**Background**

Builders of small machine axes, such as feeders, pick-and-place units and short vertical slides, need a 400 W AC servo motor that knows its position at switch-on and holds its load when power is off. The drive stands in a cabinet. It supplies three-phase 200 V (2.8 A continuous, 8.5 A peak), 24 V DC for the holding brake, 5 V for the absolute encoder, an RS-485 link and a 3.6 V backup battery.

**Goals**

- 1.27 N m continuous and 3.82 N m peak; 3000 rpm rated, 5000 rpm top.
- 65,536 positions a turn, with whole turns counted through a power cut.
- With power off, hold at least the rated torque. Release on 24 V less 10 %, using no more than 10 W.
- Carry 245 N radially, 25 mm in front of the mounting face, and 74 N axially either way.

**Constraints**

- Mounting: 60 mm square flange, 50 h7 pilot 3 mm high, four M5 screws on a 70 mm circle, entered from the motor's side.
- Shaft: 14 h6, its tip 30 mm in front of the face, with a 5 x 5 x 20 key seated 3 mm deep.
- At most 185 mm long behind the mounting face. Nothing may stand outside the flange's square except on one side, where the cable outlets have 15 mm.
- At most 2.5 kg.
- IP55, except where the shaft passes out; air up to 40 °C.
- Both cables about 0.3 m long, with plugs.
- 20,000 a year, as a middle-priced product. We are a small-motor maker. Dedicated tools are affordable, but final assembly is by hand in jigs, so the brake must be proved before it is closed in.

## Design

**What the shaft asks of the bearings**

1.27 N m at 314 rad/s is 399 W. The 14 mm shaft is given, so the front bearing is the next standard bore, a 6202 (15 x 35 x 11). A 6000 (10 x 26 x 8) sits at the rear, 124 mm behind it, centre to centre. The 245 N acts 31.6 mm in front of the 6202.

- Front: 245 x (124 + 31.6) / 124 = 307 N, against a dynamic rating of about 7.6 kN.
- Rear: 245 x 31.6 / 124 = 62 N.
- Bending at the front bearing: 7,740 N mm / 331 mm³ = 23 MPa. Keyway and shoulders may triple it to 70 MPa, still low for C45 (about 250 MPa in rotating bending).

**Main choices**

| Question | Chosen | Alternative | Why it loses |
|---|---|---|---|
| Body round the stator | Extruded frame between castings | One cast body | 1° of draft over 75 mm costs 1.3 mm a side, taken from the stator or cut away |
| Stator core | Twelve separate teeth | One-piece sheets, needle-wound | Slots open only 1.7 mm at the bore, and coils stand 0.6 mm apart: no lane for a needle |
| Brake's place | Between winding and rear bearing | Behind the rear bearing | It puts some 36 mm of brake between bearing and encoder, and its dust beside the optics |
| Fixed bearing | Rear | Front | Aluminium outgrows steel by 124 x 80 K x 11.5e-6 = 0.11 mm, over half the encoder's 0.2 mm gap |
| Encoder's support | Disc on the motor shaft | Own bearings and coupling | Two more bearings, a coupling and more length |

**Torque from a 54 mm core**

The stator is 54 mm outside, 26.5 mm in the bore and 55 mm long. Twelve slots and eight poles give short end turns. Each phase has four coils of 55 turns in series. With 0.88 T assumed at the gap and a winding factor of 0.84, torque per ampere is 3√2 x 220 x 0.84 x 0.88 x 0.055 x 0.01325 = 0.50 N m. That gives 1.4 N m at 2.8 A. At 8.5 A saturation takes some of it; I estimate 3.9 N m.

The wire is 0.55 mm. In square packing 55 turns need about 19.8 mm² of the 20.4 mm² available, so the coils must be laid neatly on open teeth. Yet I count only about 54 turns in nested rows beside the taper, so thinner wire must be worked out. Hot phase resistance is about 3 Ω, so copper loss is 3 x 2.8² x 3 = 71 W. This is why the frame is shrunk onto the core and the winding is potted.

The rotor has two rows of eight arc magnets. Cogging repeats every 15°, so the rows are offset by 7.5°. A glass wrap covers them and leaves 0.4 mm to the stator.

**Keeping the shaft still along its axis**

A circlip and a retainer hold the rear bearing 11 mm from the code disc. Two nested wave washers load the front bearing: 63 N/mm x 1.55 mm, or about 97 N. A 74 N pull therefore never unloads the bearings. A 74 N push puts 171 N on the rear retainer, 57 N for each of its three screws.

**A brake that can be tried in the open**

The whole brake stands on the middle plate and works before its housing goes on. Six springs of 28 N (6.3 N/mm x 4.4 mm) press an armature against a lined disc and a fixed plate. Two faces at a mean radius of 17.75 mm give 2 x 0.32 x 168 x 0.01775 = 1.9 N m. The rated torque holds down to a friction of 0.215.

Three spacers of 7.7 mm set the gap: 3.8 of armature, 3.7 of lined disc, 0.2 left over. The lining is pressed round the disc and faced on it, so no glue line enters that sum. The 7 W coil, hot and at 21.6 V, gives about 0.19 A x 1790 turns = 340 ampere-turns. I estimate that this lifts the armature over as much as 0.3 mm.

**Reading 65,536 positions**

A glass disc carries tracks of 256, 255 and 240 lines. Their phase differences identify the period, and 256 periods x 256 steps give 65,536. One moulded carrier holds lamp and grating and pilots in the housing's register. Magnetic latches on the battery are to count whole turns; neither they nor the interpolator are in the model yet.

**Closing the body and leading cables out**

Each corner has a flute for its M5 screw, which leaves two lobes. Body bolts and cover screws use one lobe, housing bolts the other. Spigots with a film of sealant close the metal seams; a nitrile gasket closes the cover.

The power outlet lies across frame, middle plate and housing, so it is bedded in flexible sealant. Its phase leads drop through a window in the frame to the connection board, and the earth wire has its own screw on a bare pad. Crimped, flanged ferrules take pull and twist on both cables. The encoder wires pass the cover on a service loop. Their cable leaves forward too: above an outlet 9 mm high only 5.7 of the 15 mm are left, and a 5.5 mm cable led straight up cannot turn in that. It runs low along the body and past the side of the power outlet, in bends of about 40 mm radius.

**Pieces at 20,000 a year**

| Pieces | Material | Process and what it asks |
|---|---|---|
| Front bracket, middle plate, brake housing, encoder cover | A380 | Die-cast, turned: draft, 0.5 mm stock on machined faces |
| Stator frame | 6063-T6 | Extruded, bored: one constant section |
| Laminations | M400-50A | Blanked, varnish-bonded |
| Shaft | C45 | Turned, milled, seats ground |
| Brake yoke, hub | Sintered steel | Pressed: grooves and spline along the press |
| Armature, fixed plate | DC01 | Blanked, ground flat, nickel plated |
| Friction disc; lining | 430 stainless; phenolic | Blanked; hot-pressed on, faced |
| Brake spacers | 303 stainless | Turned to length |
| Front retainer; bearing retainer | DC01; spring steel | Blanked |
| Balance rings; encoder hub | Brass | Blanked; turned |
| Insulators, outlets; encoder carrier | PBT-GF30; PPS-GF40 | Moulded |
| Grommets; cover gasket | NBR | Moulded; die-cut |
| Body bolts | 23MnB4 | Cold-headed, rolled |
| Brake springs; rating label | Spring steel; PET | Coiled; die-cut |
| Two boards | FR4 | Etched |

Bearings, magnets, winding wire, the brake coil, springy washers, optics, connectors, the other screws and the cables are bought.

**Building and opening it**

The rotor goes into the front bracket, and a retainer screwed from the nose keeps it there. The wound stator is lowered over it in a jig, then come the middle plate and four long bolts. The plate's bore steadies the shaft. The brake is built and tried, then the housing, rear bearing and encoder follow. The code disc is set on a 0.2 mm shim and centred on the turning shaft.

Taking off the cover gives access to the encoder. Reaching the brake means breaking the power outlet's sealant, which also bonds to the housing, and aligning the encoder again.

**Check against the brief**

- Continuous and peak torque: to be tested; estimates are 1.4 and 3.9 N m. The peak is only 2 % above the need, so saturation must be calculated before release.
- 3000 and 5000 rpm: to be tested. I estimate a cold back EMF of about 170 V at 5000 rpm, below the 200 V supply; the winding's drop under load must still be added.
- 65,536 positions: the lines suffice, but the 256-step interpolator must still be chosen and drawn. Also, 245 N on the shaft may shift the disc about 8 µm, and one count at the track is 1.25 µm, so a heavy side load can cost some six counts; the buyer must judge that.
- Turns through a power cut: not shown until latches and counter are drawn. Without the battery the count is lost, so the battery must be changed with the drive on.
- Holding torque: 1.9 N m by calculation; lining friction to be tested. The spline lets the held shaft rock about 1°.
- Release: 7 of 10 W, met; lifting at 21.6 V to be tested.
- Shaft loads: met, at 70 MPa, 307 N in front and, with thrust, 0.56 x 62 + 1.5 x 171 = 291 N of about 4.6 kN behind.
- Flange, pilot, shaft and key: met, at 60 mm, 50 h7 x 3, holes on 70 mm open to the flutes, 14 h6 with its tip at 30 mm, and 5 x 5 x 20, 3 mm deep; the 14 mm seat is 26.5 mm long.
- Length: 164 of 185 mm, met. Outlets stand 11.4 mm above the body, and the encoder cable leaves its outlet with its top 7 mm above it; both keep within the 15 mm, met. The power cable misses: it is drawn with its top some 50 mm above the body, and must be laid low too.
- Mass: 2.2 of 2.5 kg, met.
- IP55: to be tested. The shaft has only a narrow gap and no oil seal, as the brief allows.
- 40 °C air: to be tested. The encoder board may pass 100 °C, so its connectors must be 125 °C grades, whose supplier is still to be chosen; the lamp and the photodiode array stand only 110 °C, so the heat path to the flange must be calculated. There is no temperature sensor, so the drive must guard against overload.
- Cables of 0.3 m with plugs: met, 0.29 m as drawn.
- Brake proved before closing: met, on the open middle plate.
- Price: not costed; due before release.

design.py (build123d, millimetres) builds the pieces and their assembly, and ends with product, the parts list, where each made piece names the folder of its shop programs. Its other words: bodies: what moves as one, the first standing still; joins: how the copies of a body hold; joints: a tree, each at 0 in the pose drawn; after: joints that move first; stops: copies that meet at the end of a range; springs: their two ends; cables: drawn only; order: each copy with the way it comes from, and how far; show: about six seconds of the product at work; part_of: the larger machine; in_place: wound, tied or threaded where it sits; yearly: how many are made in a year; spec: the ratings, loads, sizes and flows of such a product; drives: what moves each axis; tolerances: datums, sizes and fits that matter, by piece. Part 1 of 3:

FILE: design.py
"""400 W AC servo motor with holding brake and absolute encoder, 60 mm flange.

The shaft lies along x, with the mounting face at x = 0. Round pieces are built about their own z,
which points to the encoder; their own y points to the outlets. Names that end in _AT are stations on x.
"""
import functools
import math

from build123d import *


# Fits
SLIP = 0.03  # off the diameter of a spigot
SHRINK = 0.09  # on the diameter of the stator core; the frame grows 0.05 more than the core at 100 C
PRESS = 0.02  # on the width of a key, P9
JOURNAL = 0.01  # on the diameter of a bearing journal, k5
LEAD_IN = 0.3
STOCK = 0.5  # on cast faces that are machined
TAP_DRILL = {2: 1.6, 3: 2.5}
CLEAR = {2: 2.4, 3: 3.3}
TAP_RUN = 1.2  # drilled beyond a blind thread

# Body
SIDE = 60
AXIS_HEIGHT = SIDE / 2
FLUTE_WALL, FLUTE_R, LOBE_R = 19.5, 5.5, 2.5
FRAME_AT, PLATE_AT, HOUSING_AT, HOUSING_END_AT, END_AT = 12.5, 88, 93.5, 133, 164
LOBE_A, LOBE_B = 59.5, 30  # body bolts and cover screws in lobes A, housing bolts in lobes B
BOLT_R, COVER_SCREW_R, HOUSING_BOLT_R = 30, 29.4, 28.6  # the last two leave the cover's gasket a land of 1.8 all round
HEAD_BORE, CAP_HEAD, CAP_SOCKET = 5.8, (5.5, 3), 2.5  # M3 cap head to ISO 4762
BODY_BOLT_L, BODY_BOLT_SHANK, BODY_BOLT_THREAD = 85, 2.7, 12
FRAME_BORE, SPIGOT_BORE, SPIGOT_L = 54, 49, 2
REAR_BORE, REGISTER_DEPTH = 53, 3
PAD_DRAFT, CORE_DRAFT, CAST_R = 1.5, 3, 0.8
HOUSING_SLOT_W, COVER_SLOT_W, LOBE_SLOT_DRAFT = 5, 4.4, 1.3  # the lobes are cored from inside

# Front bracket; the standard 60 mm servo flange: pilot 50 h7, four M5 on a 70 circle
FLANGE_T, FLANGE_R, FLANGE_PARTING = 6, 4, 3.2
MOUNT_CIRCLE, MOUNT_HOLE = 70, 5.5
PILOT_D, PILOT_BORE, PILOT_H = 50, 47.6, 3
NOSE_D, NOSE_H, NOSE_R, NOSE_STEP_D, NOSE_STEP, GROOVE_Z = 40, 2.2, 1.5, 31, 0.4, 0.3
NOSE_BORE = 15.6
NOSE_SCREW_R, NOSE_SCREW_ANGLE, NOSE_SCALLOP_D = 21.2, 90, (4.3, 4.9)
FRONT_BEARING, FRONT_BEARING_AT = (15, 35, 11), 1.1  # 6202
FRONT_BOSS_D, POCKET_Z, RIB_W, SPRING_SEAT_D, SPRING_FLOOR_AT = 40.5, 3.8, 6, 26, -0.3
RIB_CORE_D, RIB_CORE_DEPTH = 3.4, 8.5
BODY_THREAD, LOBE_CORE_D, LOBE_CORE_DEPTH = 8.2, (2.5, 4.5), 7.5
WAVES, WAVE_D, WAVE_BORE, WAVE_T, WAVE_SET = 2, 34.4, 28, 0.35, 0.2  # nested
FRONT_RETAINER_D, FRONT_RETAINER_BORE, RETAINER_T = 48, 31, 1.5

# Stator frame
WINDOW_L, WINDOW_W, WINDOW_R = 4, 13, 1.6  # lead window, open to the rear
WINDOW_AT = PLATE_AT - WINDOW_L / 2
LABEL_AT, LABEL_L, LABEL_W, LABEL_R, LABEL_T = 43, 21.5, 34, 1.5, 0.1

# Stator
TEETH, STATOR_BORE, STACK_AT, STACK_L, LAMINATION_T = 12, 26.5, 21.5, 55, 0.5
LAYERS = round(STACK_L / LAMINATION_T)
TOOTH_W, TIP_R, TIP_HALF, SLOT_FROM, SLOT_TO = 4.6, 13.75, 2.6, 14.2, 23.8
TONGUE_R, TONGUE_W, TONGUE_H = 25.9, 1.2, 0.5
PEG_R, PEG_HOLE, PEG_D, PEG_L = 25.2, 1.5, 1.4, 1.5
HALF_PITCH = math.radians(180 / TEETH)
LINER_T, LINER_LAP, PHASE_GAP = 0.25, 2, 0.6
COIL_FROM, COIL_TO, COIL_CORE = SLOT_FROM + LINER_T, SLOT_TO - LINER_T, TOOTH_W + 2 * LINER_T
SADDLE_T, SADDLE_R, WIRE_D = 2.5, 0.5, 0.55
INNER_CHEEK, OUTER_CHEEK = (13.3, 6.4, 3.8), (26.1, 10, 6.1)  # free face, width, height
END_H = OUTER_CHEEK[2]
PIN_D, PIN_L, PIN_R, PIN_Y, PIN_Z = 1, 5, 24.8, 2.4, 3
NOTCH_W, NOTCH_Z, PIN_GRIP = 1.2, 4.6, 0.01
PIN_ANGLE = math.degrees(math.atan2(PIN_Y, PIN_R))
FIRST_TOOTH = 60 + PIN_ANGLE  # puts the start pins of U, V and W under the lead window
PHASES = "WVU"  # tooth by tooth, so that the sequence U, V, W turns the shaft forward: anticlockwise, seen from the load
STAR_BOARD_D, STAR_BOARD_BORE, STAR_BOARD_T, STAR_BOARD_HOLE = 52.8, 35, 1.2, 1.4
STAR_BOARD_AT, PHASE_PAD_R = STACK_AT + STACK_L + END_H, 22.3
POTTING_BORE, FRONT_POTTING_H, REAR_POTTING_H = 27.6, 6.7, 8.9
LEAD_D, BRAKE_LEAD_D, SIGNAL_WIRE_D = 1.4, 1, 0.8
LEAD_AT, PHASE_LEAD_ANGLES = WINDOW_AT + 0.4, (140, 70, 40)  # the way that each phase lead leaves its hole for the window
LEAD_BEND = LEAD_AT - STAR_BOARD_AT - STAR_BOARD_T

# Rotor
POLES, CORE_D, MAGNET_T, MAGNET_EDGE, MAGNET_ARC, SKEW = 8, 19, 3.2, 1.25, 44.6, 7.5
WRAP_T, WRAP_SAG = 0.15, 0.4
BALANCE_RING = (CORE_D + 0.1, 24.5, 2)

# Brake
YOKE_D, YOKE_BORE, YOKE_L, YOKE_PILOT_D, YOKE_PILOT_L = 51, 14.2, 23, 50.5, 2.3
COIL_GROOVE, COIL_DEPTH, COIL_SINK, COIL_PLAY = (26, 38.5), 18.5, 0.5, 0.2
CHANNEL_ANGLE, CHANNEL_W, CHANNEL_R = 225, 8, 17  # the channel for the coil's socket lies on the brake's own x
COIL_LUG_R, COIL_LUG, COIL_SOCKET_Z = 20, (7, 9), 8  # width and length of the lug
POLE_R, SPACER_ANGLE, SPRING_ANGLE, BRAKE_HOLE = 22.4, 60, 30, 3.4
SPRINGS, SPRING_D, SPRING_WIRE, SPRING_COILS, SPRING_FREE = 6, 4.2, 0.7, 9, 16.6
SPRING_POCKET_D, SPRING_POCKET = 4.5, 12
BRAKE_GAP, ARMATURE_D, ARMATURE_T, ARMATURE_BORE, GUIDE_PLAY = 0.2, 50.5, 3.8, 15, 0.3
DISC_D, DISC_T, DISC_NOTCHES, DISC_NOTCH_D = 36, 1.2, 6, 2
LINING_D, LINING_BORE, LINED_T = 38.5, 32.5, 3.7
FIXED_PLATE_D, FIXED_PLATE_T, FIXED_PLATE_BORE = 50.5, 2.3, 32
SPACER_D, SPACER_BORE, SPACER_L = 4.8, 3.2, BRAKE_GAP + ARMATURE_T + LINED_T
SPLINES, SPLINE_TIP, SPLINE_ROOT, SPLINE_PLAY = 12, (10, 1.6), (8.4, 2.9), 0.08  # radius, tooth width
POLES_AT = HOUSING_AT + YOKE_L
ARMATURE_AT = POLES_AT + BRAKE_GAP
LINING_AT = ARMATURE_AT + ARMATURE_T
FIXED_PLATE_AT = POLES_AT + SPACER_L

# Middle plate
PLATE_T, PLATE_DRAFT, WEB_Z = HOUSING_AT - PLATE_AT, 2, 2
GUARD_D, GUARD_BORE, GUARD_L = 19, 14, 4
SCREW_BOSS_D, BODY_HEAD_DEPTH = 7, 3.3
LEAD_HOLE_R, LEAD_HOLE_D, BUSH_WALL, BUSH_GRIP = 19.6, 6.6, 0.5, 0.2
PAD_Y, PAD_W, OUTLET_THREAD, EARTH_THREAD = 31.4, 16.4, 5, 5.2
LUG_D, LUG_T, LUG_BARREL_D, LUG_REACH, LUG_H, LOCK_WASHER = 5.5, 0.8, 2.6, 4.6, 3.6, (3.1, 6.2, 0.8)

# Brake housing; its rear wall carries the fixed bearing, whose seals shut the brake off from the encoder
HOUSING_L, HOUSING_DRAFT, CUP_DRAFT = HOUSING_END_AT - HOUSING_AT, 0.75, 1.6
FLOOR_AT, REAR_FACE_AT, REGISTER_END_AT = 130.5, 134.5, 136
HOUSING_HEAD_DEPTH, HEAD_BOSS_D, LOBE_END = 4.2, 8.6, 5.9
REAR_BEARING, BEARING_PROUD = (10, 26, 8), 0.15  # 6000; it stands proud of its wall, so that the retainer springs onto it
REAR_BEARING_AT = REAR_FACE_AT + BEARING_PROUD - REAR_BEARING[2]
REAR_BOSS_D, LIP_BORE, LIP_T = 30, 22, 1.5
RETAINER_R, RETAINER_ANGLE, RETAINER_D, RETAINER_EAR = 17, 60, 31, 8

# Shaft; the output end is 14 h6 with a 5 x 5 parallel key to ISO 773
SHAFT_D, TIP_AT, SHOULDER_AT, TIP_CHAMFER = 14, -30, -3.5, 0.5
KEY_W, KEY_L, KEYWAY_DEPTH, KEYWAY_L = 5, 20, 3, 23
SHAFT_ANGLE = 65  # where the key stands
CENTRE_D, CENTRE_ANGLE = 2.5, 60
CORE_END_AT, NECK_D = 79, 13.5
HUB_SEAT_D, HUB_FLATS, HUB_AT, HUB_L, HUB_PLAY, FLAT_RUN_D = 12, 10.6, 121, 4.5, 0.08, 4
CLIP_AT, CLIP_T, CLIP_GROOVE, CLIP_D = REAR_BEARING_AT + REAR_BEARING[2], 1, (9.6, 1.1), 13.2  # DIN 471
STUB_D, STUB_AT, STUB_END_AT, STUB_FLAT, STUB_FLAT_L = 6, 137.2, 147, 2.5, 4

# Encoder
BOARD_AT, BOARD_D, BOARD_T, BOARD_FLAT, BOARD_HOLE = 149.4, 45, 1.6, 18.5, 2.2
POST_R, POST_D, POST_ANGLE = 19.5, 5.4, 30
DOWEL_D, DOWEL_HOLE, DOWEL_L, DOWEL_POST_D = 1.5, 1.6, 1.3, 3.2
BOARD_DOWEL_ANGLES, CARRIER_DOWEL = (44, 164), (22.8, 270)
CARRIER_D, CARRIER_BORE, DECK_AT, DECK_T, CARRIER_PLAY = 44, 15, 138.3, 1.5, 0.04
FENCE_R, FENCE_T, FENCE_ARC, FENCE_END_AT = 17.6, 1.2, (78, 135), 148.5
TRACK_R, LAMP_AT, LAMP_HOLDER_W, LAMP_D, LAMP_POCKET = 13, 138.7, 6.4, 3, (2.1, 2)
CODE_DISC_AT, CODE_DISC_D, CODE_DISC_BORE, CODE_DISC_T = 145.7, 32, 9, 1
GRATING_W, GRATING_T, GRATING_GAP, GRATING_SINK = 4.5, 1, 0.2, 0.6
GRATING_AT = CODE_DISC_AT - GRATING_GAP - GRATING_T
CODE_HUB_AT = STUB_AT + 0.5  # clear of the shoulder, so that the disc can be set down on a shim over the grating
CODE_HUB_D, CODE_FLANGE_D, CODE_FLANGE_T, SET_SCREW_AT = 13, 17, 1.5, 141.8
TURN_MAGNET_D, TURN_MAGNET_T, TURN_SENSOR_R, CENTRING_PLAY = 16, 1, 6.5, 0.2
ARRAY_W, ARRAY_T = 5, 0.9
WAY_PITCH, SOCKET_ENDS, SOCKET_DEPTH, SOCKET_H, SOCKET_WALL, PLUG_L, PLUG_GRIP = 1.25, 4.5, 4.05, 4.25, 0.6, 5.5, 0.03  # the sizes of JST GH
SOCKET_Y, LAMP_SOCKET_X = 15.5, 16.5

# Encoder cover
GASKET_T, GASKET_GAP, COVER_GASKET_INSET = 1, 0.8, 0.5
COVER_AT = HOUSING_END_AT + GASKET_GAP
COVER_L, COVER_DRAFT, COVER_EDGE_R = END_AT - COVER_AT, 0.9, 0.8
COVER_NOTCH, COVER_NOTCH_R, COVER_NOTCH_DEPTH = (11.7, 21.7), 3.5, 5.5
COVER_MOUTH, COVER_REGISTER = 51, REGISTER_END_AT - COVER_AT  # the shoulder seats on the housing and sets the gasket's squeeze
SEALING_WASHER = (3.1, 5.6, 0.5)
COVER_WALL, COVER_NECK_D, COVER_CUP_DRAFT = 2.5, 47, 2
SEAT_Y, SEAT_L, SEAT_W, SEAT_R = 29.5, 18, 23, 3.5
WIRE_SLOT = (5.2, 10.6, 2.2)  # length, width, corner; it passes the board plug

# Outlets
OUTLET_DRAFT, OUTLET_WALL = 1, 1.5
SLEEVE_HEAD, SLEEVE_D, SLEEVE_BORE, SLEEVE_HOLE = (4, 2), 3, 2.2, 3.1
POWER_AT, POWER_L, POWER_W, POWER_H, POWER_R = 72, 27, 20, 10.6, 0.8
POWER_TOP_W, POWER_CHAMFER, POWER_NOSE_L, SHOULDER_H = 11, 1.3, 14, 6.4
RIDGE_W, RIDGE_END, POWER_SCREW_AT, POWER_SCREW_Y = 7.2, 19, 90.5, 6
POWER_CABLE_D, POWER_CABLE_Z, BEAD = 7, 4.8, 0.9
CHAMBER_W, CHAMBER_H, CHAMBER_END, SEAL_L, SEAL_RIB, SEAL_SQUEEZE = 13, 9.2, 12.8, 3, 1, 0.4
SKIRT_T, SKIRT_H, RIB_GAP, EARTH_ROOM_W = 0.8, 3, 7.8, 6.8
WELL_W, WELL_DEPTH = 4, 0.5  # room for sealant round the foot of each of the power outlet's sleeves
SIGNAL_AT, SIGNAL_L, SIGNAL_W, SIGNAL_H, SIGNAL_R, SIGNAL_EDGE_R = 134, 16.5, 22, 9, 1.5, 0.6
SIGNAL_SCREW_AT, SIGNAL_SCREW_Y, RECESS_W, RECESS_Z, WIRE_SLOT_AT = 142, 8.5, 5.2, 5, 146
SIGNAL_CABLE_D, SIGNAL_CABLE_Z = 5.5, 3.9  # led forward, so that the cable keeps within the 15 that the outlets have
SIGNAL_CHAMBER_W, SIGNAL_CHAMBER_H, SIGNAL_RIB_GAP, SIGNAL_SKIRT_H, GASKET_INSET = 9.6, 7.5, 6.4, 4.6, 0.2
SLEEVE_L = RECESS_Z + GASKET_GAP  # the sleeves stand on metal, take the screws' force and set the gasket's squeeze
FERRULE_L, FERRULE_WALL, FERRULE_FLANGE_T, CRIMP, CABLE_PLAY = 3.5, 0.5, 1, 0.6, 0.3  # the crimp comes off the jacket's diameter
POWER_FLANGE, SIGNAL_FLANGE, FLANGE_SLOT = (8, 11), (7, 9), 1.5
POWER_PLUG, SIGNAL_PLUG = (27, 20, 14), (37, 19, 12)
POWER_PLUG_PLACE, SIGNAL_PLUG_PLACE = (-112, 128), (-128, 60)

ON_BASE = (Align.CENTER, Align.CENTER, Align.MIN)
HANGING = (Align.CENTER, Align.CENTER, Align.MAX)
FROM_FRONT = (Align.MIN, Align.CENTER)


def polar(radius, angle):
    return radius * math.cos(math.radians(angle)), radius * math.sin(math.radians(angle))


def lean(depth, draft):
    """How far a drafted wall moves over a depth."""
    return depth * math.tan(math.radians(draft))


def half_section(*points):
    """A closed outline of (radius, z), to revolve about z."""
    with BuildSketch(Plane.XZ) as section:
        Polygon(*points, align=None)
    return section.sketch


def fluted_outline(z, inset=0):
    """The square section of the body, with a flute for a mounting screw in each corner."""
    side, wall = SIDE - 2 * inset, FLUTE_WALL - inset
    with BuildSketch(Plane.XY.offset(z)) as outline:
        Rectangle(side, side)
        with GridLocations(2 * wall + side, 2 * wall + side, 2, 2):
            RectangleRounded(side, side, FLUTE_R + inset, mode=Mode.SUBTRACT)
        fillet([v for v in outline.vertices() if max(abs(v.X), abs(v.Y)) > side / 2 - 0.01], LOBE_R - inset)
    return outline.sketch


def lobe_slots(z, width, radius, angle):
    """Four slots from the round room out to the screws of one set of lobes."""
    with BuildSketch(Plane.XY.offset(z)) as slots, PolarLocations(radius - width, 4, angle):
        SlotCenterToCenter(2 * width, width)
    return slots.sketch


def tapped_hole(size, depth):
    """A blind thread and its drilled run-out, from the origin down."""
    core, end = TAP_DRILL[size] / 2, -depth - TAP_RUN
    with BuildPart() as hole:
        revolve(half_section((0, 0), (size / 2, 0), (size / 2, -depth), (core, -depth), (core, end), (0, end - lean(core, 20))), Axis.Z)
    return hole.part


def make_ring(bore, outside, height):
    """A plain ring that stands on z = 0."""
    with BuildPart() as ring:
        with BuildSketch():
            Circle(outside / 2)
            Circle(bore / 2, mode=Mode.SUBTRACT)
        extrude(amount=height)
    return ring.part


# ---------------------------------------------------------------- housings

def front_bracket_casting():
    back, seat = FRAME_AT + STOCK, FRONT_BEARING[1] / 2 - 0.3
    ring_top, spigot_top, floor = -PILOT_H - STOCK, FRAME_AT + SPIGOT_L + STOCK, SPRING_FLOOR_AT + STOCK
    with BuildPart() as casting:
        # Flange and neck, drafted both ways from the parting line
        with BuildSketch(Plane.XY.offset(FLANGE_PARTING)) as flange:
            RectangleRounded(SIDE, SIDE, FLANGE_R)
        extrude(amount=FLANGE_T - FLANGE_PARTING, taper=PAD_DRAFT)
        extrude(flange.sketch, amount=-FLANGE_PARTING - STOCK, taper=CORE_DRAFT)
        extrude(fluted_outline(FLANGE_PARTING), amount=back - FLANGE_PARTING, taper=PAD_DRAFT)
        # Pilot and spigot
        revolve(half_section((0, 0), (0, ring_top), (PILOT_D / 2 + STOCK, ring_top), (PILOT_D / 2 + STOCK + 0.2, 0)), Axis.Z)
        revolve(half_section((0, FRAME_AT), (FRAME_BORE / 2 + STOCK + 0.2, FRAME_AT), (FRAME_BORE / 2 + STOCK, spigot_top), (0, spigot_top)), Axis.Z)
        # Groove and stepped nose inside the pilot
        with BuildSketch(Plane.XZ) as recess:
            Polygon((0, ring_top), (0, -NOSE_H - NOSE_STEP), (NOSE_STEP_D / 2, -NOSE_H - NOSE_STEP), (NOSE_STEP_D / 2 + 0.2, -NOSE_H),
                    (NOSE_D / 2 - 0.4, -NOSE_H), (NOSE_D / 2, GROOVE_Z), (PILOT_BORE / 2 - 0.4, GROOVE_Z), (PILOT_BORE / 2, ring_top), align=None)
            fillet(recess.vertices().sort_by_distance((NOSE_D / 2, -NOSE_H))[0], NOSE_R)
            fillet(recess.vertices().group_by(Axis.Y)[-1], CAST_R)
        revolve(axis=Axis.Z, mode=Mode.SUBTRACT)
        # A scallop in the nose for each screw head
        with Locations((0, 0, GROOVE_Z)), PolarLocations(NOSE_SCREW_R, 3, NOSE_SCREW_ANGLE):
            Cone(NOSE_SCALLOP_D[1] / 2, NOSE_SCALLOP_D[0] / 2, GROOVE_Z - ring_top, align=HANGING, mode=Mode.SUBTRACT)
        # Cored bearing seat and shaft hole
        revolve(half_section((0, ring_top), (NOSE_BORE / 2 - 0.7, ring_top), (NOSE_BORE / 2 - STOCK, -STOCK), (SPRING_SEAT_D / 2 - 0.2, -STOCK), (SPRING_SEAT_D / 2, floor),
                             (seat - lean(FRAME_AT - floor, 2.5), floor), (seat, FRAME_AT), (SPIGOT_BORE / 2 - 0.15, FRAME_AT), (SPIGOT_BORE / 2, spigot_top), (0, spigot_top)),
                Axis.Z, mode=Mode.SUBTRACT)
        # Three pockets between the ribs of the bearing boss, and a core in each rib for its screw
        with BuildSketch(Plane.XY.offset(FRAME_AT)) as pockets:
            Circle(SPIGOT_BORE / 2 - 0.3)
            Circle(FRONT_BOSS_D / 2, mode=Mode.SUBTRACT)
            with PolarLocations(NOSE_SCREW_R, 3, NOSE_SCREW_ANGLE):
                Rectangle(2 * RIB_W, RIB_W, mode=Mode.SUBTRACT)
            fillet(pockets.vertices(), 1.2)
        extrude(amount=POCKET_Z - FRAME_AT, taper=CORE_DRAFT, mode=Mode.SUBTRACT)
        fillet(casting.edges().filter_by_position(Axis.Z, POCKET_Z - 0.01, POCKET_Z + 0.01), CAST_R / 2)
        with Locations((0, 0, FRAME_AT)), PolarLocations(NOSE_SCREW_R, 3, NOSE_SCREW_ANGLE):
            Cone(RIB_CORE_D / 2 - lean(RIB_CORE_DEPTH, CORE_DRAFT), RIB_CORE_D / 2, RIB_CORE_DEPTH, align=HANGING, mode=Mode.SUBTRACT)
        # A lead for each bolt's drill, and a core in the other lobes
        for angle, d in zip((LOBE_A, LOBE_B), LOBE_CORE_D):
            with Locations((0, 0, back)), PolarLocations(BOLT_R, 4, angle):
                Cone(d / 2 - lean(LOBE_CORE_DEPTH, CORE_DRAFT), d / 2, LOBE_CORE_DEPTH, align=HANGING, mode=Mode.SUBTRACT)
    return casting.part


def make_front_bracket():
    spigot, seat, top = (FRAME_BORE - SLIP) / 2, FRONT_BEARING[1] / 2, FRAME_AT + SPIGOT_L
    with BuildPart() as bracket:
        add(front_bracket_casting())
        # Mounting face and pilot
        revolve(half_section((SIDE, 0), (PILOT_D / 2, 0), (PILOT_D / 2, LEAD_IN - PILOT_H), (PILOT_D / 2 - LEAD_IN, -PILOT_H), (0, -PILOT_H), (0, -FLANGE_T), (SIDE, -FLANGE_T)),
                Axis.Z, mode=Mode.SUBTRACT)
        # Joint face and spigot
        revolve(half_section((SIDE, FRAME_AT), (spigot, FRAME_AT), (spigot, top - LEAD_IN), (spigot - LEAD_IN, top), (0, top), (0, top + 1), (SIDE, top + 1)),
                Axis.Z, mode=Mode.SUBTRACT)
        # Bearing seat and shaft gap
        revolve(half_section((0, -PILOT_H), (NOSE_BORE / 2, -PILOT_H), (NOSE_BORE / 2, SPRING_FLOOR_AT), (seat, SPRING_FLOOR_AT), (seat, FRAME_AT - LEAD_IN),
                             (seat + LEAD_IN, FRAME_AT), (0, FRAME_AT)), Axis.Z, mode=Mode.SUBTRACT)
        with PolarLocations(NOSE_SCREW_R, 3, NOSE_SCREW_ANGLE):
            Hole(CLEAR[2] / 2)
        with PolarLocations(MOUNT_CIRCLE / 2, 4, 45):
            Hole(MOUNT_HOLE / 2, FLANGE_T + 1)
        with Locations((0, 0, FRAME_AT)), PolarLocations(BOLT_R, 4, LOBE_A):
            add(tapped_hole(3, BODY_THREAD), mode=Mode.SUBTRACT)
    return bracket.part


def make_stator_frame():
    length = PLATE_AT - FRAME_AT
    with BuildPart() as frame:
        extrude(fluted_outline(0), amount=length)
        Hole(FRAME_BORE / 2)
        chamfer(frame.edges().filter_by(GeomType.CIRCLE).group_by(SortBy.RADIUS)[-1], LEAD_IN)
        with PolarLocations(BOLT_R, 4, LOBE_A):
            Hole(CLEAR[3] / 2)
        with BuildSketch(Plane.XZ.offset(-SIDE / 2)), Locations((0, length)):
            RectangleRounded(WINDOW_W, 2 * WINDOW_L, WINDOW_R)
        extrude(amount=SIDE / 4, mode=Mode.SUBTRACT)
    return frame.part


def middle_plate_casting():
    back, front_top = PLATE_T + STOCK, -SPIGOT_L - STOCK
    with BuildPart() as casting:
        extrude(fluted_outline(-STOCK), amount=back + STOCK, taper=PLATE_DRAFT)
        # Pad for the power outlet and the earth lug
        with BuildSketch(Plane.XY.offset(-STOCK)), Locations((0, PAD_Y + STOCK)):
            RectangleRounded(PAD_W, 4, 0.6, align=(Align.CENTER, Align.MAX))
        extrude(amount=back + STOCK, taper=PLATE_DRAFT)
        # Front spigot with a gap for the leads, and the pocket inside it
        revolve(half_section((0, 0), (0, front_top), (FRAME_BORE / 2 + STOCK, front_top), (FRAME_BORE / 2 + STOCK + 0.2, 0)), Axis.Z)
        revolve(half_section((0, front_top), (SPIGOT_BORE / 2, front_top), (SPIGOT_BORE / 2 - 0.4, WEB_Z), (0, WEB_Z)), Axis.Z, mode=Mode.SUBTRACT)
        with BuildSketch(Plane.XY.offset(front_top)), Locations((0, FRAME_BORE / 2)):
            Rectangle(WINDOW_W + 5, 12)
        extrude(amount=SPIGOT_L, taper=CORE_DRAFT, mode=Mode.SUBTRACT)
        # A guard that keeps the leads off the shaft, and a boss for each of the brake's screws
        revolve(half_section((0, -GUARD_L), (GUARD_D / 2, -GUARD_L), (GUARD_D / 2 + lean(GUARD_L + WEB_Z, 4), WEB_Z), (0, WEB_Z)), Axis.Z)
        with BuildSketch(Plane.XY.offset(WEB_Z)), PolarLocations(POLE_R, 3, CHANNEL_ANGLE + SPACER_ANGLE):
            Circle(SCREW_BOSS_D / 2)
        extrude(amount=-WEB_Z, taper=CORE_DRAFT)
        fillet(casting.edges().filter_by_position(Axis.Z, WEB_Z - 0.01, WEB_Z + 0.01), CAST_R)
        # Rear spigot and the cored shaft hole
        revolve(half_section((YOKE_PILOT_D / 2 - STOCK - 0.2, back), (YOKE_PILOT_D / 2 - STOCK, back + SPIGOT_L), (FRAME_BORE / 2 + STOCK, back + SPIGOT_L),
                             (FRAME_BORE / 2 + STOCK + 0.2, back)), Axis.Z)
        hole = GUARD_BORE / 2 - 0.25
        revolve(half_section((0, -GUARD_L), (hole - lean(back + GUARD_L, CORE_DRAFT), -GUARD_L), (hole, back), (0, back)), Axis.Z, mode=Mode.SUBTRACT)
    return casting.part


def make_middle_plate():
    """Closes the stator's room and carries the brake; its bore steadies the rotor until the rear bearing is in."""
    spigot, seat, bore, top = (FRAME_BORE - SLIP) / 2, YOKE_PILOT_D / 2, GUARD_BORE / 2, PLATE_T + SPIGOT_L
    with BuildPart() as plate:
        add(middle_plate_casting())
        # Front joint face and spigot
        revolve(half_section((SIDE, 0), (spigot, 0), (spigot, LEAD_IN - SPIGOT_L), (spigot - LEAD_IN, -SPIGOT_L), (POLE_R, -SPIGOT_L), (POLE_R, -SPIGOT_L - 1), (SIDE, -SPIGOT_L - 1)),
                Axis.Z, mode=Mode.SUBTRACT)
        # Rear joint face, spigot, the yoke's seat and the shaft gap
        revolve(half_section((SIDE, PLATE_T), (spigot, PLATE_T), (spigot, top - LEAD_IN), (spigot - LEAD_IN, top), (seat + LEAD_IN, top), (seat, top - LEAD_IN), (seat, PLATE_T),
                             (bore, PLATE_T), (bore, -PLATE_T), (0, -PLATE_T), (0, top + 1), (SIDE, top + 1)), Axis.Z, mode=Mode.SUBTRACT)
        with Locations((0, 0, PLATE_T)):
            with PolarLocations(BOLT_R, 4, LOBE_A):
                CounterBoreHole(CLEAR[3] / 2, HEAD_BORE / 2, BODY_HEAD_DEPTH)
            with PolarLocations(HOUSING_BOLT_R, 4, LOBE_B):
                Hole(3 / 2)
            with PolarLocations(POLE_R, 3, CHANNEL_ANGLE + SPACER_ANGLE):
                Hole(3 / 2)
            with Locations(polar(LEAD_HOLE_R, CHANNEL_ANGLE)):
                Hole(LEAD_HOLE_D / 2)
        # The pad is milled flat and left bare
        with Locations(Location((0, PAD_Y, POWER_SCREW_AT - PLATE_AT), (-90, 0, 0))):
            Box(SIDE, SIDE, 1, align=ON_BASE, mode=Mode.SUBTRACT)
            add(tapped_hole(3, EARTH_THREAD), mode=Mode.SUBTRACT)
            with GridLocations(2 * POWER_SCREW_Y, 0, 2, 1):
                add(tapped_hole(2, OUTLET_THREAD), mode=Mode.SUBTRACT)
    return plate.part


def brake_housing_casting():
    back, mouth, seat = HOUSING_L + STOCK, FRAME_BORE / 2 - 0.3, REAR_BEARING[1] / 2 - 0.3
    floor, face, top = FLOOR_AT - HOUSING_AT, REAR_FACE_AT - HOUSING_AT + STOCK, REGISTER_END_AT - HOUSING_AT + STOCK
    lip, nose = REAR_BEARING_AT - HOUSING_AT + STOCK, REAR_BEARING_AT - HOUSING_AT - LIP_T
    with BuildPart() as casting:
        extrude(fluted_outline(-STOCK), amount=back + STOCK, taper=HOUSING_DRAFT)
        # Rear wall with the register for the cover
        revolve(half_section((0, back), (REAR_BORE / 2 + STOCK + 0.2, back), (REAR_BORE / 2 + STOCK, top), (SPIGOT_BORE / 2 - STOCK, top), (SPIGOT_BORE / 2 - STOCK - 0.2, face), (0, face)), Axis.Z)
        # Room for the brake, round the bearing boss
        with BuildSketch(Plane.XZ) as room:
            Polygon((0, -STOCK), (mouth, -STOCK), (mouth - lean(floor + STOCK, CUP_DRAFT), floor), (REAR_BOSS_D / 2 + lean(floor - nose, 5), floor), (REAR_BOSS_D / 2, nose), (0, nose), align=None)
            fillet(room.vertices().group_by(Axis.Y)[-1], CAST_R)
        revolve(axis=Axis.Z, mode=Mode.SUBTRACT)
        # A boss shuts each bolt's counterbore off from the brake
        with BuildSketch(Plane.XY.offset(HOUSING_L - 1)):
            with PolarLocations(HOUSING_BOLT_R, 4, LOBE_B):
                Circle(HEAD_BOSS_D / 2)
            Circle(FRAME_BORE / 2, mode=Mode.INTERSECT)
        extrude(amount=1 - LOBE_END, taper=CORE_DRAFT)
        # Cored bearing seat and lip
        revolve(half_section((0, nose), (LIP_BORE / 2 - 0.6, nose), (LIP_BORE / 2 - 0.3, lip), (seat - lean(face - lip, 3.5), lip), (seat, face), (0, face)), Axis.Z, mode=Mode.SUBTRACT)
        for screws in ((COVER_SCREW_R, LOBE_A), (HOUSING_BOLT_R, LOBE_B)):
            extrude(lobe_slots(-STOCK, HOUSING_SLOT_W, *screws), amount=back - LOBE_END, taper=LOBE_SLOT_DRAFT, mode=Mode.SUBTRACT)
    return casting.part


def make_brake_housing():
    bore, register, seat = FRAME_BORE / 2, (REAR_BORE - SLIP) / 2, REAR_BEARING[1] / 2
    lip, face, top = REAR_BEARING_AT - HOUSING_AT, REAR_FACE_AT - HOUSING_AT, REGISTER_END_AT - HOUSING_AT
    with BuildPart() as housing:
        add(brake_housing_casting())
        # Front joint face and register
        revolve(half_section((SIDE, -1), (SIDE, 0), (bore + LEAD_IN, 0), (bore, LEAD_IN), (bore, REGISTER_DEPTH), (0, REGISTER_DEPTH), (0, -1)), Axis.Z, mode=Mode.SUBTRACT)
        # Rear joint face, register, the encoder's seat, and the bearing seat with its lip
        revolve(half_section((SIDE, HOUSING_L), (register, HOUSING_L), (register, top - LEAD_IN), (register - LEAD_IN, top), (SPIGOT_BORE / 2 + LEAD_IN, top),
                             (SPIGOT_BORE / 2, top - LEAD_IN), (SPIGOT_BORE / 2, face), (seat + LEAD_IN, face), (seat, face - LEAD_IN), (seat, lip), (LIP_BORE / 2, lip),
                             (LIP_BORE / 2, 0), (0, 0), (0, top + 1), (SIDE, top + 1)), Axis.Z, mode=Mode.SUBTRACT)
        with Locations((0, 0, HOUSING_L)):
            with PolarLocations(HOUSING_BOLT_R, 4, LOBE_B):
                CounterBoreHole(CLEAR[3] / 2, HEAD_BORE / 2, HOUSING_HEAD_DEPTH, LOBE_END + 1)
            with PolarLocations(COVER_SCREW_R, 4, LOBE_A):
                Hole(3 / 2, LOBE_END + 1)
        with PolarLocations(RETAINER_R, 3, RETAINER_ANGLE):
            Hole(3 / 2)
        with PolarLocations(POST_R, 3, POST_ANGLE):
            Hole(2 / 2)
        with Locations((*polar(*CARRIER_DOWEL), face)):
            Hole(DOWEL_HOLE / 2, DOWEL_L + 0.5)
    return housing.part


def encoder_cover_casting():
    mouth, ledge, floor = COVER_MOUTH / 2, COVER_L - COVER_NOTCH_DEPTH - COVER_WALL, COVER_L - COVER_WALL
    with BuildPart() as casting:
        extrude(fluted_outline(-STOCK), amount=COVER_L + STOCK, taper=COVER_DRAFT)
        fillet(casting.edges().group_by(Axis.Z)[-1], COVER_EDGE_R)
        # A notch for a screw head in one lobe of each corner
        with BuildSketch(Plane.XY.offset(COVER_L)), PolarLocations(0, 4), Locations(COVER_NOTCH):
            RectangleRounded(SIDE / 3, SIDE / 3, COVER_NOTCH_R, align=(Align.MIN, Align.MIN))
        extrude(amount=-COVER_NOTCH_DEPTH, taper=CORE_DRAFT, mode=Mode.SUBTRACT)
        # Room for the encoder
        with BuildSketch(Plane.XZ) as room:
            Polygon((0, -STOCK), (mouth, -STOCK), (mouth - lean(ledge + STOCK, COVER_CUP_DRAFT), ledge), (COVER_NECK_D / 2, ledge + 2), (COVER_NECK_D / 2 - 0.3, floor), (0, floor), align=None)
            fillet(room.vertices().sort_by_distance((COVER_NECK_D / 2, floor))[0], 1.5)
        revolve(axis=Axis.Z, mode=Mode.SUBTRACT)
        for radius, angle, end in ((COVER_SCREW_R, LOBE_A, ledge), (HOUSING_BOLT_R, LOBE_B, floor)):
            extrude(lobe_slots(-STOCK, COVER_SLOT_W, radius, angle), amount=end + STOCK, taper=LOBE_SLOT_DRAFT, mode=Mode.SUBTRACT)
    return casting.part


def make_encoder_cover():
    bore = REAR_BORE / 2
    with BuildPart() as cover:
        add(encoder_cover_casting())
        # Joint face and register
        revolve(half_section((SIDE, -1), (SIDE, 0), (bore + LEAD_IN, 0), (bore, LEAD_IN), (bore, COVER_REGISTER), (0, COVER_REGISTER), (0, -1)), Axis.Z, mode=Mode.SUBTRACT)
        with PolarLocations(COVER_SCREW_R, 4, LOBE_A):
            Hole(CLEAR[3] / 2)
        # Flat seat of the outlet, its two threads and the wire slot
        with BuildSketch(Plane.XZ.offset(-SEAT_Y)):
            RectangleRounded(SEAT_W, 2 * SEAT_L, SEAT_R)
        extrude(amount=-1, mode=Mode.SUBTRACT)
        with BuildSketch(Plane.XZ.offset(-SEAT_Y)):
            with Locations((0, WIRE_SLOT_AT - COVER_AT)):
                RectangleRounded(*WIRE_SLOT, rotation=90)
            with Locations((0, SIGNAL_SCREW_AT - COVER_AT)), GridLocations(2 * SIGNAL_SCREW_Y, 0, 2, 1):
                Circle(2 / 2)
        extrude(amount=SIDE / 4, mode=Mode.SUBTRACT)
    return cover.part


def make_cover_gasket():
    with BuildPart() as gasket:
        extrude(fluted_outline(0, COVER_GASKET_INSET), amount=GASKET_T)
        Hole(REAR_BORE / 2)
        with PolarLocations(COVER_SCREW_R, 4, LOBE_A):
            Hole(CLEAR[3] / 2)
    return gasket.part


def make_body_bolt():
    """An M3 beyond the standard lengths: a cap head, a plain shank and a rolled thread."""
    (head_d, head_h), shank, thread = CAP_HEAD, BODY_BOLT_SHANK / 2, BODY_BOLT_THREAD - BODY_BOLT_L
    with BuildPart() as bolt:
        revolve(half_section((0, -BODY_BOLT_L), (3 / 2, -BODY_BOLT_L), (3 / 2, thread), (shank, thread), (shank, 0), (head_d / 2, 0),
                             (head_d / 2, head_h - LEAD_IN), (head_d / 2 - LEAD_IN, head_h), (0, head_h)), Axis.Z)
        with BuildSketch(Plane.XY.offset(head_h)):
            RegularPolygon(CAP_SOCKET / 2, 6, major_radius=False)
        extrude(amount=-head_h / 2, mode=Mode.SUBTRACT)
    return bolt.part


def make_front_retainer():
    """Keeps the rotor in the front bracket until the rear bearing is in; in service it stands clear of the bearing."""
    with BuildPart() as retainer:
        add(make_ring(FRONT_RETAINER_BORE, FRONT_RETAINER_D, RETAINER_T))
        with PolarLocations(NOSE_SCREW_R, 3, NOSE_SCREW_ANGLE):
            Hole(2 / 2)
    return retainer.part


def make_bearing_retainer():
    with BuildPart() as retainer:
        with BuildSketch() as outline:
            Circle(RETAINER_D / 2)
            with PolarLocations(RETAINER_R - RETAINER_EAR / 4, 3):
                SlotCenterToCenter(RETAINER_EAR / 2, RETAINER_EAR)
            fillet([v for v in outline.vertices() if abs(v.center().length - RETAINER_D / 2) < 0.01 and abs(v.Y) > 1], 1.5)
            Circle(LIP_BORE / 2, mode=Mode.SUBTRACT)
            with PolarLocations(RETAINER_R, 3):
                Circle(CLEAR[3] / 2, mode=Mode.SUBTRACT)
        extrude(amount=RETAINER_T)
    return retainer.part


def make_label():
    with BuildPart() as label:
        with BuildSketch():
            RectangleRounded(LABEL_L, LABEL_W, LABEL_R)
        extrude(amount=LABEL_T)
    return label.part


# ---------------------------------------------------------------- stator: each tooth points along its own -x

def tooth_edge(radius):
    """Half the width of a tooth's sector at that distance along it."""
    return radius * math.tan(HALF_PITCH)


def make_lamination():
    half, far = math.degrees(HALF_PITCH), FRAME_BORE
    with BuildPart() as lamination:
        with BuildSketch():
            side = [(STATOR_BORE / 4, TIP_HALF), (TIP_R, TIP_HALF), (SLOT_FROM, TOOTH_W / 2), (SLOT_TO, TOOTH_W / 2), (SLOT_TO, tooth_edge(SLOT_TO)), (far, tooth_edge(far))]
            Polygon(*[(x, -y) for x, y in side], *side[::-1], align=None)
            Circle((FRAME_BORE + SHRINK) / 2, mode=Mode.INTERSECT)
            Circle(STATOR_BORE / 2, mode=Mode.SUBTRACT)
            with Locations((PEG_R, 0)):
                Circle(PEG_HOLE / 2, mode=Mode.SUBTRACT)
            # Tongue and groove lock each tooth to the next
            for angle, mode in ((half, Mode.ADD), (-half, Mode.SUBTRACT)):
                with Locations(Location(polar(TONGUE_R, angle), angle)):
                    Trapezoid(TONGUE_W, TONGUE_H, 60, align=(Align.CENTER, Align.MIN), mode=mode)
        extrude(amount=LAMINATION_T)
    return lamination.part


def make_slot_liner():
    """Paper round one side of a coil. It laps the insulators at both ends; its flaps, folded shut after winding, part the phases."""
    flap = PHASE_GAP / 2 - LINER_T
    with BuildPart() as liner:
        with BuildSketch():
            Polygon((SLOT_FROM, TOOTH_W / 2), (SLOT_TO, TOOTH_W / 2), *[(r, tooth_edge(r) - flap) for r in (SLOT_TO, SLOT_FROM)], align=None)
            Polygon((COIL_FROM, COIL_CORE / 2), (COIL_TO, COIL_CORE / 2), *[(r, tooth_edge(r) - PHASE_GAP / 2) for r in (COIL_TO, COIL_FROM)], align=None, mode=Mode.SUBTRACT)
        extrude(amount=STACK_L / 2 + LINER_LAP, both=True)
    return liner.part


def insulator_body():
    (inner_face, inner_w, inner_h), (outer_face, outer_w, outer_h) = INNER_CHEEK, OUTER_CHEEK
    with BuildPart() as body:
        with BuildSketch(Plane.YZ.offset(SLOT_FROM - 0.2)) as saddle:
            Rectangle(TOOTH_W, SADDLE_T, align=(Align.CENTER, Align.MIN))
            fillet(saddle.vertices().group_by(Axis.Y)[-1], SADDLE_R)
        extrude(amount=SLOT_TO - SLOT_FROM + 0.4)
        with BuildSketch(), Locations((inner_face, 0)):
            Rectangle(SLOT_FROM - inner_face, inner_w, align=(Align.MIN, Align.CENTER))
        extrude(amount=inner_h, taper=0.5)
        with BuildSketch(), Locations((SLOT_TO, 0)):
            Rectangle(outer_face - SLOT_TO, outer_w, align=(Align.MIN, Align.CENTER))
        extrude(amount=outer_h, taper=0.5)
    return body.part


def make_end_insulator():
    with BuildPart() as insulator:
        add(insulator_body())
        # A peg sets it on its tooth
        with Locations((PEG_R, 0)):
            Cone(PEG_D / 2 - 0.05, PEG_D / 2, PEG_L, align=HANGING)
        # A notch for each coil end, and the hole of its pin
        with Locations((PIN_R, 0, NOTCH_Z)), GridLocations(0, 2 * PIN_Y, 1, 2):
            Box(4, NOTCH_W, END_H, align=ON_BASE, mode=Mode.SUBTRACT)
            Cylinder((PIN_D - PIN_GRIP) / 2, NOTCH_Z - PIN_Z, align=HANGING, mode=Mode.SUBTRACT)
    return insulator.part


@functools.cache
def coil_outside(inner=COIL_FROM, outer=COIL_TO):
    with BuildPart() as body:
        for radius in (inner, outer):
            build = tooth_edge(radius) - (PHASE_GAP + COIL_CORE) / 2
            with BuildSketch(Plane.YZ.offset(radius)):
                RectangleRounded(COIL_CORE + 2 * build, STACK_L + 2 * (SADDLE_T + build), SADDLE_R + build)
        loft(ruled=True)
    return body.part


def make_coil():
    with BuildPart() as coil:
        add(coil_outside())
        with BuildSketch(Plane.YZ):
            RectangleRounded(COIL_CORE, STACK_L + 2 * SADDLE_T, SADDLE_R)
        extrude(amount=FRAME_BORE, mode=Mode.SUBTRACT)
        with BuildSketch(Plane.YZ.offset(PIN_R - PIN_D / 2)), Locations((0, STACK_L / 2 + NOTCH_Z + WIRE_D / 2)), GridLocations(2 * PIN_Y, 0, 2, 1):
            Circle(WIRE_D / 2)
        extrude(amount=-2)
    return coil.part


def make_terminal_pin():
    with BuildPart() as pin:
        Cylinder(PIN_D / 2, PIN_L, align=ON_BASE)
        chamfer(pin.edges().filter_by(GeomType.CIRCLE), 0.15)
    return pin.part


def make_potting(outside, height):
    """The resin round the end turns at one end of the stack."""
    with BuildPart() as resin:
        add(make_ring(POTTING_BORE, outside, height))
        with BuildSketch():
            RegularPolygon(SLOT_TO + 0.1, TEETH, major_radius=False, rotation=180 / TEETH)
            RegularPolygon(SLOT_FROM - 0.1, TEETH, major_radius=False, rotation=180 / TEETH, mode=Mode.SUBTRACT)
        extrude(amount=LINER_LAP, mode=Mode.SUBTRACT)
        with PolarLocations(0, TEETH):
            add(insulator_body(), mode=Mode.SUBTRACT)
        with Locations((0, 0, -STACK_L / 2)), PolarLocations(0, TEETH):
            add(coil_outside(SLOT_FROM - 0.1, SLOT_TO + 0.1), mode=Mode.SUBTRACT)
    return resin.part


def make_rear_potting():
    """It also covers the connection board, its pins and the ends of the phase leads."""
    with BuildPart() as resin:
        add(make_potting(FRAME_BORE - 2 * LINER_T, REAR_POTTING_H), rotation=(0, 0, FIRST_TOOTH))
        with Locations((0, 0, END_H)):
            add(make_ring(STAR_BOARD_BORE, STAR_BOARD_D, STAR_BOARD_T), mode=Mode.SUBTRACT)
            with Locations(*pin_places()):
                Cylinder(PIN_D / 2, PIN_Z + PIN_L - END_H, align=ON_BASE, mode=Mode.SUBTRACT)
        with BuildSketch(Plane.XY.offset(END_H + STAR_BOARD_T), mode=Mode.PRIVATE) as lead:
            Circle(LEAD_D / 2 + 0.1)
        bend = revolve(lead.sketch, Axis((LEAD_BEND, 0, END_H + STAR_BOARD_T), (0, 1, 0)), 90, mode=Mode.PRIVATE)
        with Locations(*[Location(place, angle) for place, angle in zip(phase_pad_places(), PHASE_LEAD_ANGLES)]):
            add(bend, mode=Mode.SUBTRACT)
    return resin.part


def pin_places():
    """Start and end pin of each coil, tooth by tooth."""
    return [polar(math.hypot(PIN_R, PIN_Y), FIRST_TOOTH + tooth * 360 / TEETH + way * PIN_ANGLE) for tooth in range(TEETH) for way in (-1, 1)]


def phase_pad_places():
    """The holes of the phase leads, inside the start pins of the first three teeth."""
    return [polar(PHASE_PAD_R, FIRST_TOOTH - PIN_ANGLE + tooth * 360 / TEETH) for tooth in range(3)]


def make_connection_board():
    with BuildPart() as board:
        add(make_ring(STAR_BOARD_BORE, STAR_BOARD_D, STAR_BOARD_T))
        with Locations(*pin_places(), *phase_pad_places()):
            Hole(STAR_BOARD_HOLE / 2)
    return board.part


# ---------------------------------------------------------------- rotor: z = 0 of the shaft is the mounting face

def shaft_steps():
    """Diameter, start and end of each step, from the output end."""
    shoulder = FRONT_BEARING_AT + FRONT_BEARING[2]
    return [(SHAFT_D, TIP_AT, SHOULDER_AT), (FRONT_BEARING[0] + JOURNAL, SHOULDER_AT, shoulder), (CORE_D, shoulder, CORE_END_AT), (NECK_D, CORE_END_AT, HUB_AT),
            (HUB_SEAT_D - HUB_PLAY, HUB_AT, REAR_BEARING_AT), (REAR_BEARING[0] + JOURNAL, REAR_BEARING_AT, STUB_AT), (STUB_D - SLIP / 2, STUB_AT, STUB_END_AT)]

def make_shaft():
    steps, centre = shaft_steps(), CENTRE_D / 2 / math.tan(math.radians(CENTRE_ANGLE / 2))
    with BuildPart() as shaft:
        with BuildSketch(Plane.XZ) as section:
            Polygon((0, TIP_AT + centre), (CENTRE_D / 2, TIP_AT), *[(d / 2, z) for d, *ends in steps for z in ends], (CENTRE_D / 2, STUB_END_AT), (0, STUB_END_AT - centre), align=None)
            chamfer(section.vertices().sort_by_distance((SHAFT_D / 2, TIP_AT))[0], TIP_CHAMFER)
            for d, z in (steps[1][:2], steps[5][::2], steps[6][::2]):
                chamfer(section.vertices().sort_by_distance((d / 2, z))[0], LEAD_IN)
            with Locations((CLIP_GROOVE[0] / 2, CLIP_AT)):
                Rectangle(1, CLIP_GROOVE[1], align=(Align.MIN, Align.MIN), mode=Mode.SUBTRACT)
        revolve(axis=Axis.Z)
        # Open keyway at the output end, two flats for the brake hub, one for the encoder hub
        with BuildSketch(Plane.YZ.offset(SHAFT_D / 2 - KEYWAY_DEPTH)), Locations((0, TIP_AT)):
            SlotOverall(2 * KEYWAY_L, KEY_W - PRESS, rotation=90)
        extrude(amount=KEY_W, mode=Mode.SUBTRACT)
        with BuildSketch(Plane.YZ), Locations((0, (HUB_AT + REAR_BEARING_AT) / 2)), GridLocations(HUB_FLATS - HUB_PLAY + FLAT_RUN_D, 0, 2, 1):
            SlotCenterToCenter(REAR_BEARING_AT - HUB_AT, FLAT_RUN_D, rotation=90)
        extrude(amount=NECK_D, both=True, mode=Mode.SUBTRACT)
        with BuildSketch(Plane.YZ.offset(STUB_FLAT)), Locations((0, SET_SCREW_AT)):
            Rectangle(STUB_D, STUB_FLAT_L)
        extrude(amount=1, mode=Mode.SUBTRACT)
    return shaft.part


def make_output_key():
    """A parallel key with square ends that lies on x = 0, along z."""
    with BuildPart() as key:
        with BuildSketch(Plane.YZ):
            Rectangle(KEY_W, KEY_L)
        extrude(amount=KEY_W)
        chamfer(key.faces().sort_by(Axis.X)[-1].edges(), 0.25)
    return key.part


def make_magnet():
    core, half = CORE_D / 2, MAGNET_ARC / 2
    with BuildPart() as magnet:
        with BuildSketch():
            with BuildLine():
                back = ThreePointArc(polar(core, -half), (core, 0), polar(core, half))
                crown = ThreePointArc(polar(core + MAGNET_EDGE, -half), (core + MAGNET_T, 0), polar(core + MAGNET_EDGE, half))
                Line(back @ 0, crown @ 0)
                Line(back @ 1, crown @ 1)
            make_face()
        extrude(amount=STACK_L / 2)
    return magnet.part


def make_rotor_wrap():
    """Glass tape and resin, bedded on the crowns of the magnets."""
    crown = CORE_D + 2 * MAGNET_T
    with BuildPart() as wrap:
        add(make_ring(crown - 2 * WRAP_SAG, crown + 2 * WRAP_T, STACK_L))
        for row in range(2):
            with Locations((0, 0, row * STACK_L / 2)), PolarLocations(0, POLES, row * SKEW):
                add(make_magnet(), mode=Mode.SUBTRACT)
    return wrap.part


def make_balance_ring():
    """A shoulder for the magnets; balancing mills a flat on its rim, which differs from rotor to rotor"""
    return make_ring(*BALANCE_RING)


def make_bearing_rings(bore, outside, width):
    """Inner and outer ring of a sealed ball bearing; balls and seals count with the outer one."""
    land, pitch, ball = bore + 0.32 * (outside - bore), (bore + outside) / 4, 0.14 * (outside - bore)
    with BuildPart() as outer:
        add(make_ring(land + 0.1, outside, width))
        chamfer(outer.edges().filter_by(GeomType.CIRCLE).group_by(SortBy.RADIUS)[-1], LEAD_IN)
        with Locations((0, 0, 0), (0, 0, width - LEAD_IN)):
            Cylinder(bore / 2 + 0.37 * (outside - bore), LEAD_IN, align=ON_BASE, mode=Mode.SUBTRACT)
        with Locations((0, 0, width / 2)):
            Torus(pitch, ball)
    with BuildPart() as inner:
        add(make_ring(bore, land, width))
        chamfer(inner.edges().filter_by(GeomType.CIRCLE).group_by(SortBy.RADIUS)[0], LEAD_IN)
        with Locations((0, 0, width / 2)):
            Torus(pitch, ball + 0.03, mode=Mode.SUBTRACT)
    return inner.part, outer.part


def make_wave_washer():
    rise = FRONT_BEARING_AT - SPRING_FLOOR_AT + WAVE_SET - WAVES * WAVE_T
    rims = [Edge.make_spline([Vector(*polar(d / 2, a), rise / 2 * (1 + math.cos(math.radians(3 * a)))) for a in range(0, 360, 15)], periodic=True) for d in (WAVE_BORE, WAVE_D)]
    with BuildPart() as washer:
        add(Solid.extrude(Face.make_surface_from_curves(*rims), (0, 0, WAVE_T)))
    return washer.part


def make_circlip():
    with BuildPart() as clip:
        with BuildSketch():
            with Locations((-0.3, 0)):
                Circle(CLIP_D / 2 - 0.3)
            with Locations((CLIP_D / 2 - 0.3, 0)):
                RectangleRounded(3.3, 6.4, 1.2)
                with GridLocations(0, 3.6, 1, 2):
                    Circle(0.75, mode=Mode.SUBTRACT)
                Rectangle(6, 1, mode=Mode.SUBTRACT)
            Circle(CLIP_GROOVE[0] / 2, mode=Mode.SUBTRACT)
        extrude(amount=CLIP_T)
    return clip.part


# ---------------------------------------------------------------- brake

def yoke_outline():
    with BuildSketch() as outline:
        Circle(YOKE_D / 2)
        with Locations((CHANNEL_R, 0)):
            RectangleRounded(YOKE_D, CHANNEL_W, 0.5, align=FROM_FRONT, mode=Mode.SUBTRACT)
    return outline.sketch


def make_brake_yoke():
    """A pot of soft magnetic iron, with its poles on z = 0."""
    pilot = (YOKE_PILOT_D - SLIP) / 2
    with BuildPart() as yoke:
        extrude(yoke_outline(), amount=YOKE_L)
        Hole(YOKE_BORE / 2)
        add(make_ring(*COIL_GROOVE, COIL_DEPTH), mode=Mode.SUBTRACT)
        revolve(half_section((pilot - LEAD_IN, YOKE_L), (pilot, YOKE_L - LEAD_IN), (pilot, YOKE_L - YOKE_PILOT_L), (YOKE_D, YOKE_L - YOKE_PILOT_L), (YOKE_D, YOKE_L)), Axis.Z, mode=Mode.SUBTRACT)
        with PolarLocations(POLE_R, SPRINGS, SPRING_ANGLE):
            Cylinder(SPRING_POCKET_D / 2, SPRING_POCKET, align=ON_BASE, mode=Mode.SUBTRACT)
        with PolarLocations(POLE_R, 3, SPACER_ANGLE):
            Hole(BRAKE_HOLE / 2)
    return yoke.part


def make_brake_coil():
    """The potted winding, with the lug on which its two ends meet the socket."""
    with BuildPart() as coil:
        with Locations((0, 0, COIL_SINK)):
            add(make_ring(COIL_GROOVE[0] + COIL_PLAY, COIL_GROOVE[1] - COIL_PLAY, COIL_DEPTH - COIL_SINK))
        with Locations((COIL_LUG_R, 0, COIL_SOCKET_Z)):
            Box(COIL_LUG_R - CHANNEL_R, *COIL_LUG, align=(Align.MAX, Align.CENTER, Align.CENTER))
    return coil.part


def make_armature():
    with BuildPart() as armature:
        with BuildSketch() as outline:
            Circle(ARMATURE_D / 2)
            # A guide notch for each spacer
            with PolarLocations(POLE_R + 5, 3, SPACER_ANGLE):
                SlotCenterToCenter(10, SPACER_D + GUIDE_PLAY, mode=Mode.SUBTRACT)
            fillet([v for v in outline.vertices() if v.center().length > ARMATURE_D / 2 - 0.01 and abs(v.Y) > 1], 1.5)
            Circle(ARMATURE_BORE / 2, mode=Mode.SUBTRACT)
        extrude(amount=ARMATURE_T)
    return armature.part


def make_fixed_plate():
    with BuildPart() as plate:
        add(make_ring(FIXED_PLATE_BORE, FIXED_PLATE_D, FIXED_PLATE_T))
        with PolarLocations(POLE_R, 3, SPACER_ANGLE):
            Hole(BRAKE_HOLE / 2)
    return plate.part


def spline_outline():
    (tip, tip_w), (root, root_w) = SPLINE_TIP, SPLINE_ROOT
    with BuildSketch() as outline:
        tooth = [Vector(root, -root_w / 2), Vector(tip, -tip_w / 2), Vector(tip, tip_w / 2), Vector(root, root_w / 2)]
        Polygon(*[corner.rotate(Axis.Z, k * 360 / SPLINES) for k in range(SPLINES) for corner in tooth], align=None)
        fillet(outline.vertices(), 0.55)
    return outline.sketch


def hub_bore():
    with BuildSketch() as bore:
        Circle(HUB_SEAT_D / 2)
        Rectangle(2 * HUB_SEAT_D, HUB_FLATS, mode=Mode.INTERSECT)
    return bore.sketch


def make_brake_hub():
    tip, root = SPLINE_TIP[0], SPLINE_ROOT[0]
    with BuildPart() as hub:
        extrude(spline_outline(), amount=HUB_L)
        extrude(hub_bore(), amount=HUB_L, mode=Mode.SUBTRACT)
        # Lead-ins: the teeth enter the disc from under their roots, the bore goes onto the shaft
        revolve(half_section((root - LEAD_IN, HUB_L), (tip - 0.25, HUB_L - 3 * LEAD_IN), (tip + 1, HUB_L - 3 * LEAD_IN), (tip + 1, HUB_L)), Axis.Z, mode=Mode.SUBTRACT)
        revolve(half_section((0, 0), (HUB_SEAT_D / 2 + LEAD_IN, 0), (HUB_SEAT_D / 2 - 0.25, LEAD_IN), (0, LEAD_IN)), Axis.Z, mode=Mode.SUBTRACT)
    return hub.part


def disc_outline():
    """Notches in the rim key the lining."""
    with BuildSketch() as outline:
        Circle(DISC_D / 2)
        with PolarLocations(DISC_D / 2, DISC_NOTCHES, 180 / DISC_NOTCHES):
            Circle(DISC_NOTCH_D / 2, mode=Mode.SUBTRACT)
        fillet([v for v in outline.vertices() if abs(v.center().length - DISC_D / 2) < 0.01 and abs(v.Y) > 1], DISC_T / 2)
    return outline.sketch


def make_friction_disc():
    with BuildPart() as disc:
        extrude(disc_outline(), amount=DISC_T / 2, both=True)
        with BuildSketch():
            offset(spline_outline(), SPLINE_PLAY)
        extrude(amount=DISC_T, both=True, mode=Mode.SUBTRACT)
    return disc.part


def make_brake_lining(thickness=LINED_T):
    """Pressed round the rim of the disc and faced on it, so that one size stands in the brake's gap."""
    with BuildPart() as lining:
        with Locations((0, 0, -thickness / 2)):
            add(make_ring(LINING_BORE, LINING_D, thickness))
        extrude(disc_outline(), amount=DISC_T / 2, both=True, mode=Mode.SUBTRACT)
    return lining.part


def make_brake_spacer():
    return make_ring(SPACER_BORE, SPACER_D, SPACER_L)


def make_brake_spring():
    return make_ring(SPRING_D - 2 * SPRING_WIRE, SPRING_D, SPRING_POCKET + BRAKE_GAP)


# ---------------------------------------------------------------- encoder

def board_outline(d):
    with BuildSketch() as outline:
        Circle(d / 2)
        with Locations((0, BOARD_FLAT)):
            Rectangle(d, d, align=(Align.CENTER, Align.MIN), mode=Mode.SUBTRACT)
    return outline.sketch


def board_dowel_places():
    return [polar(POST_R, angle) for angle in BOARD_DOWEL_ANGLES]
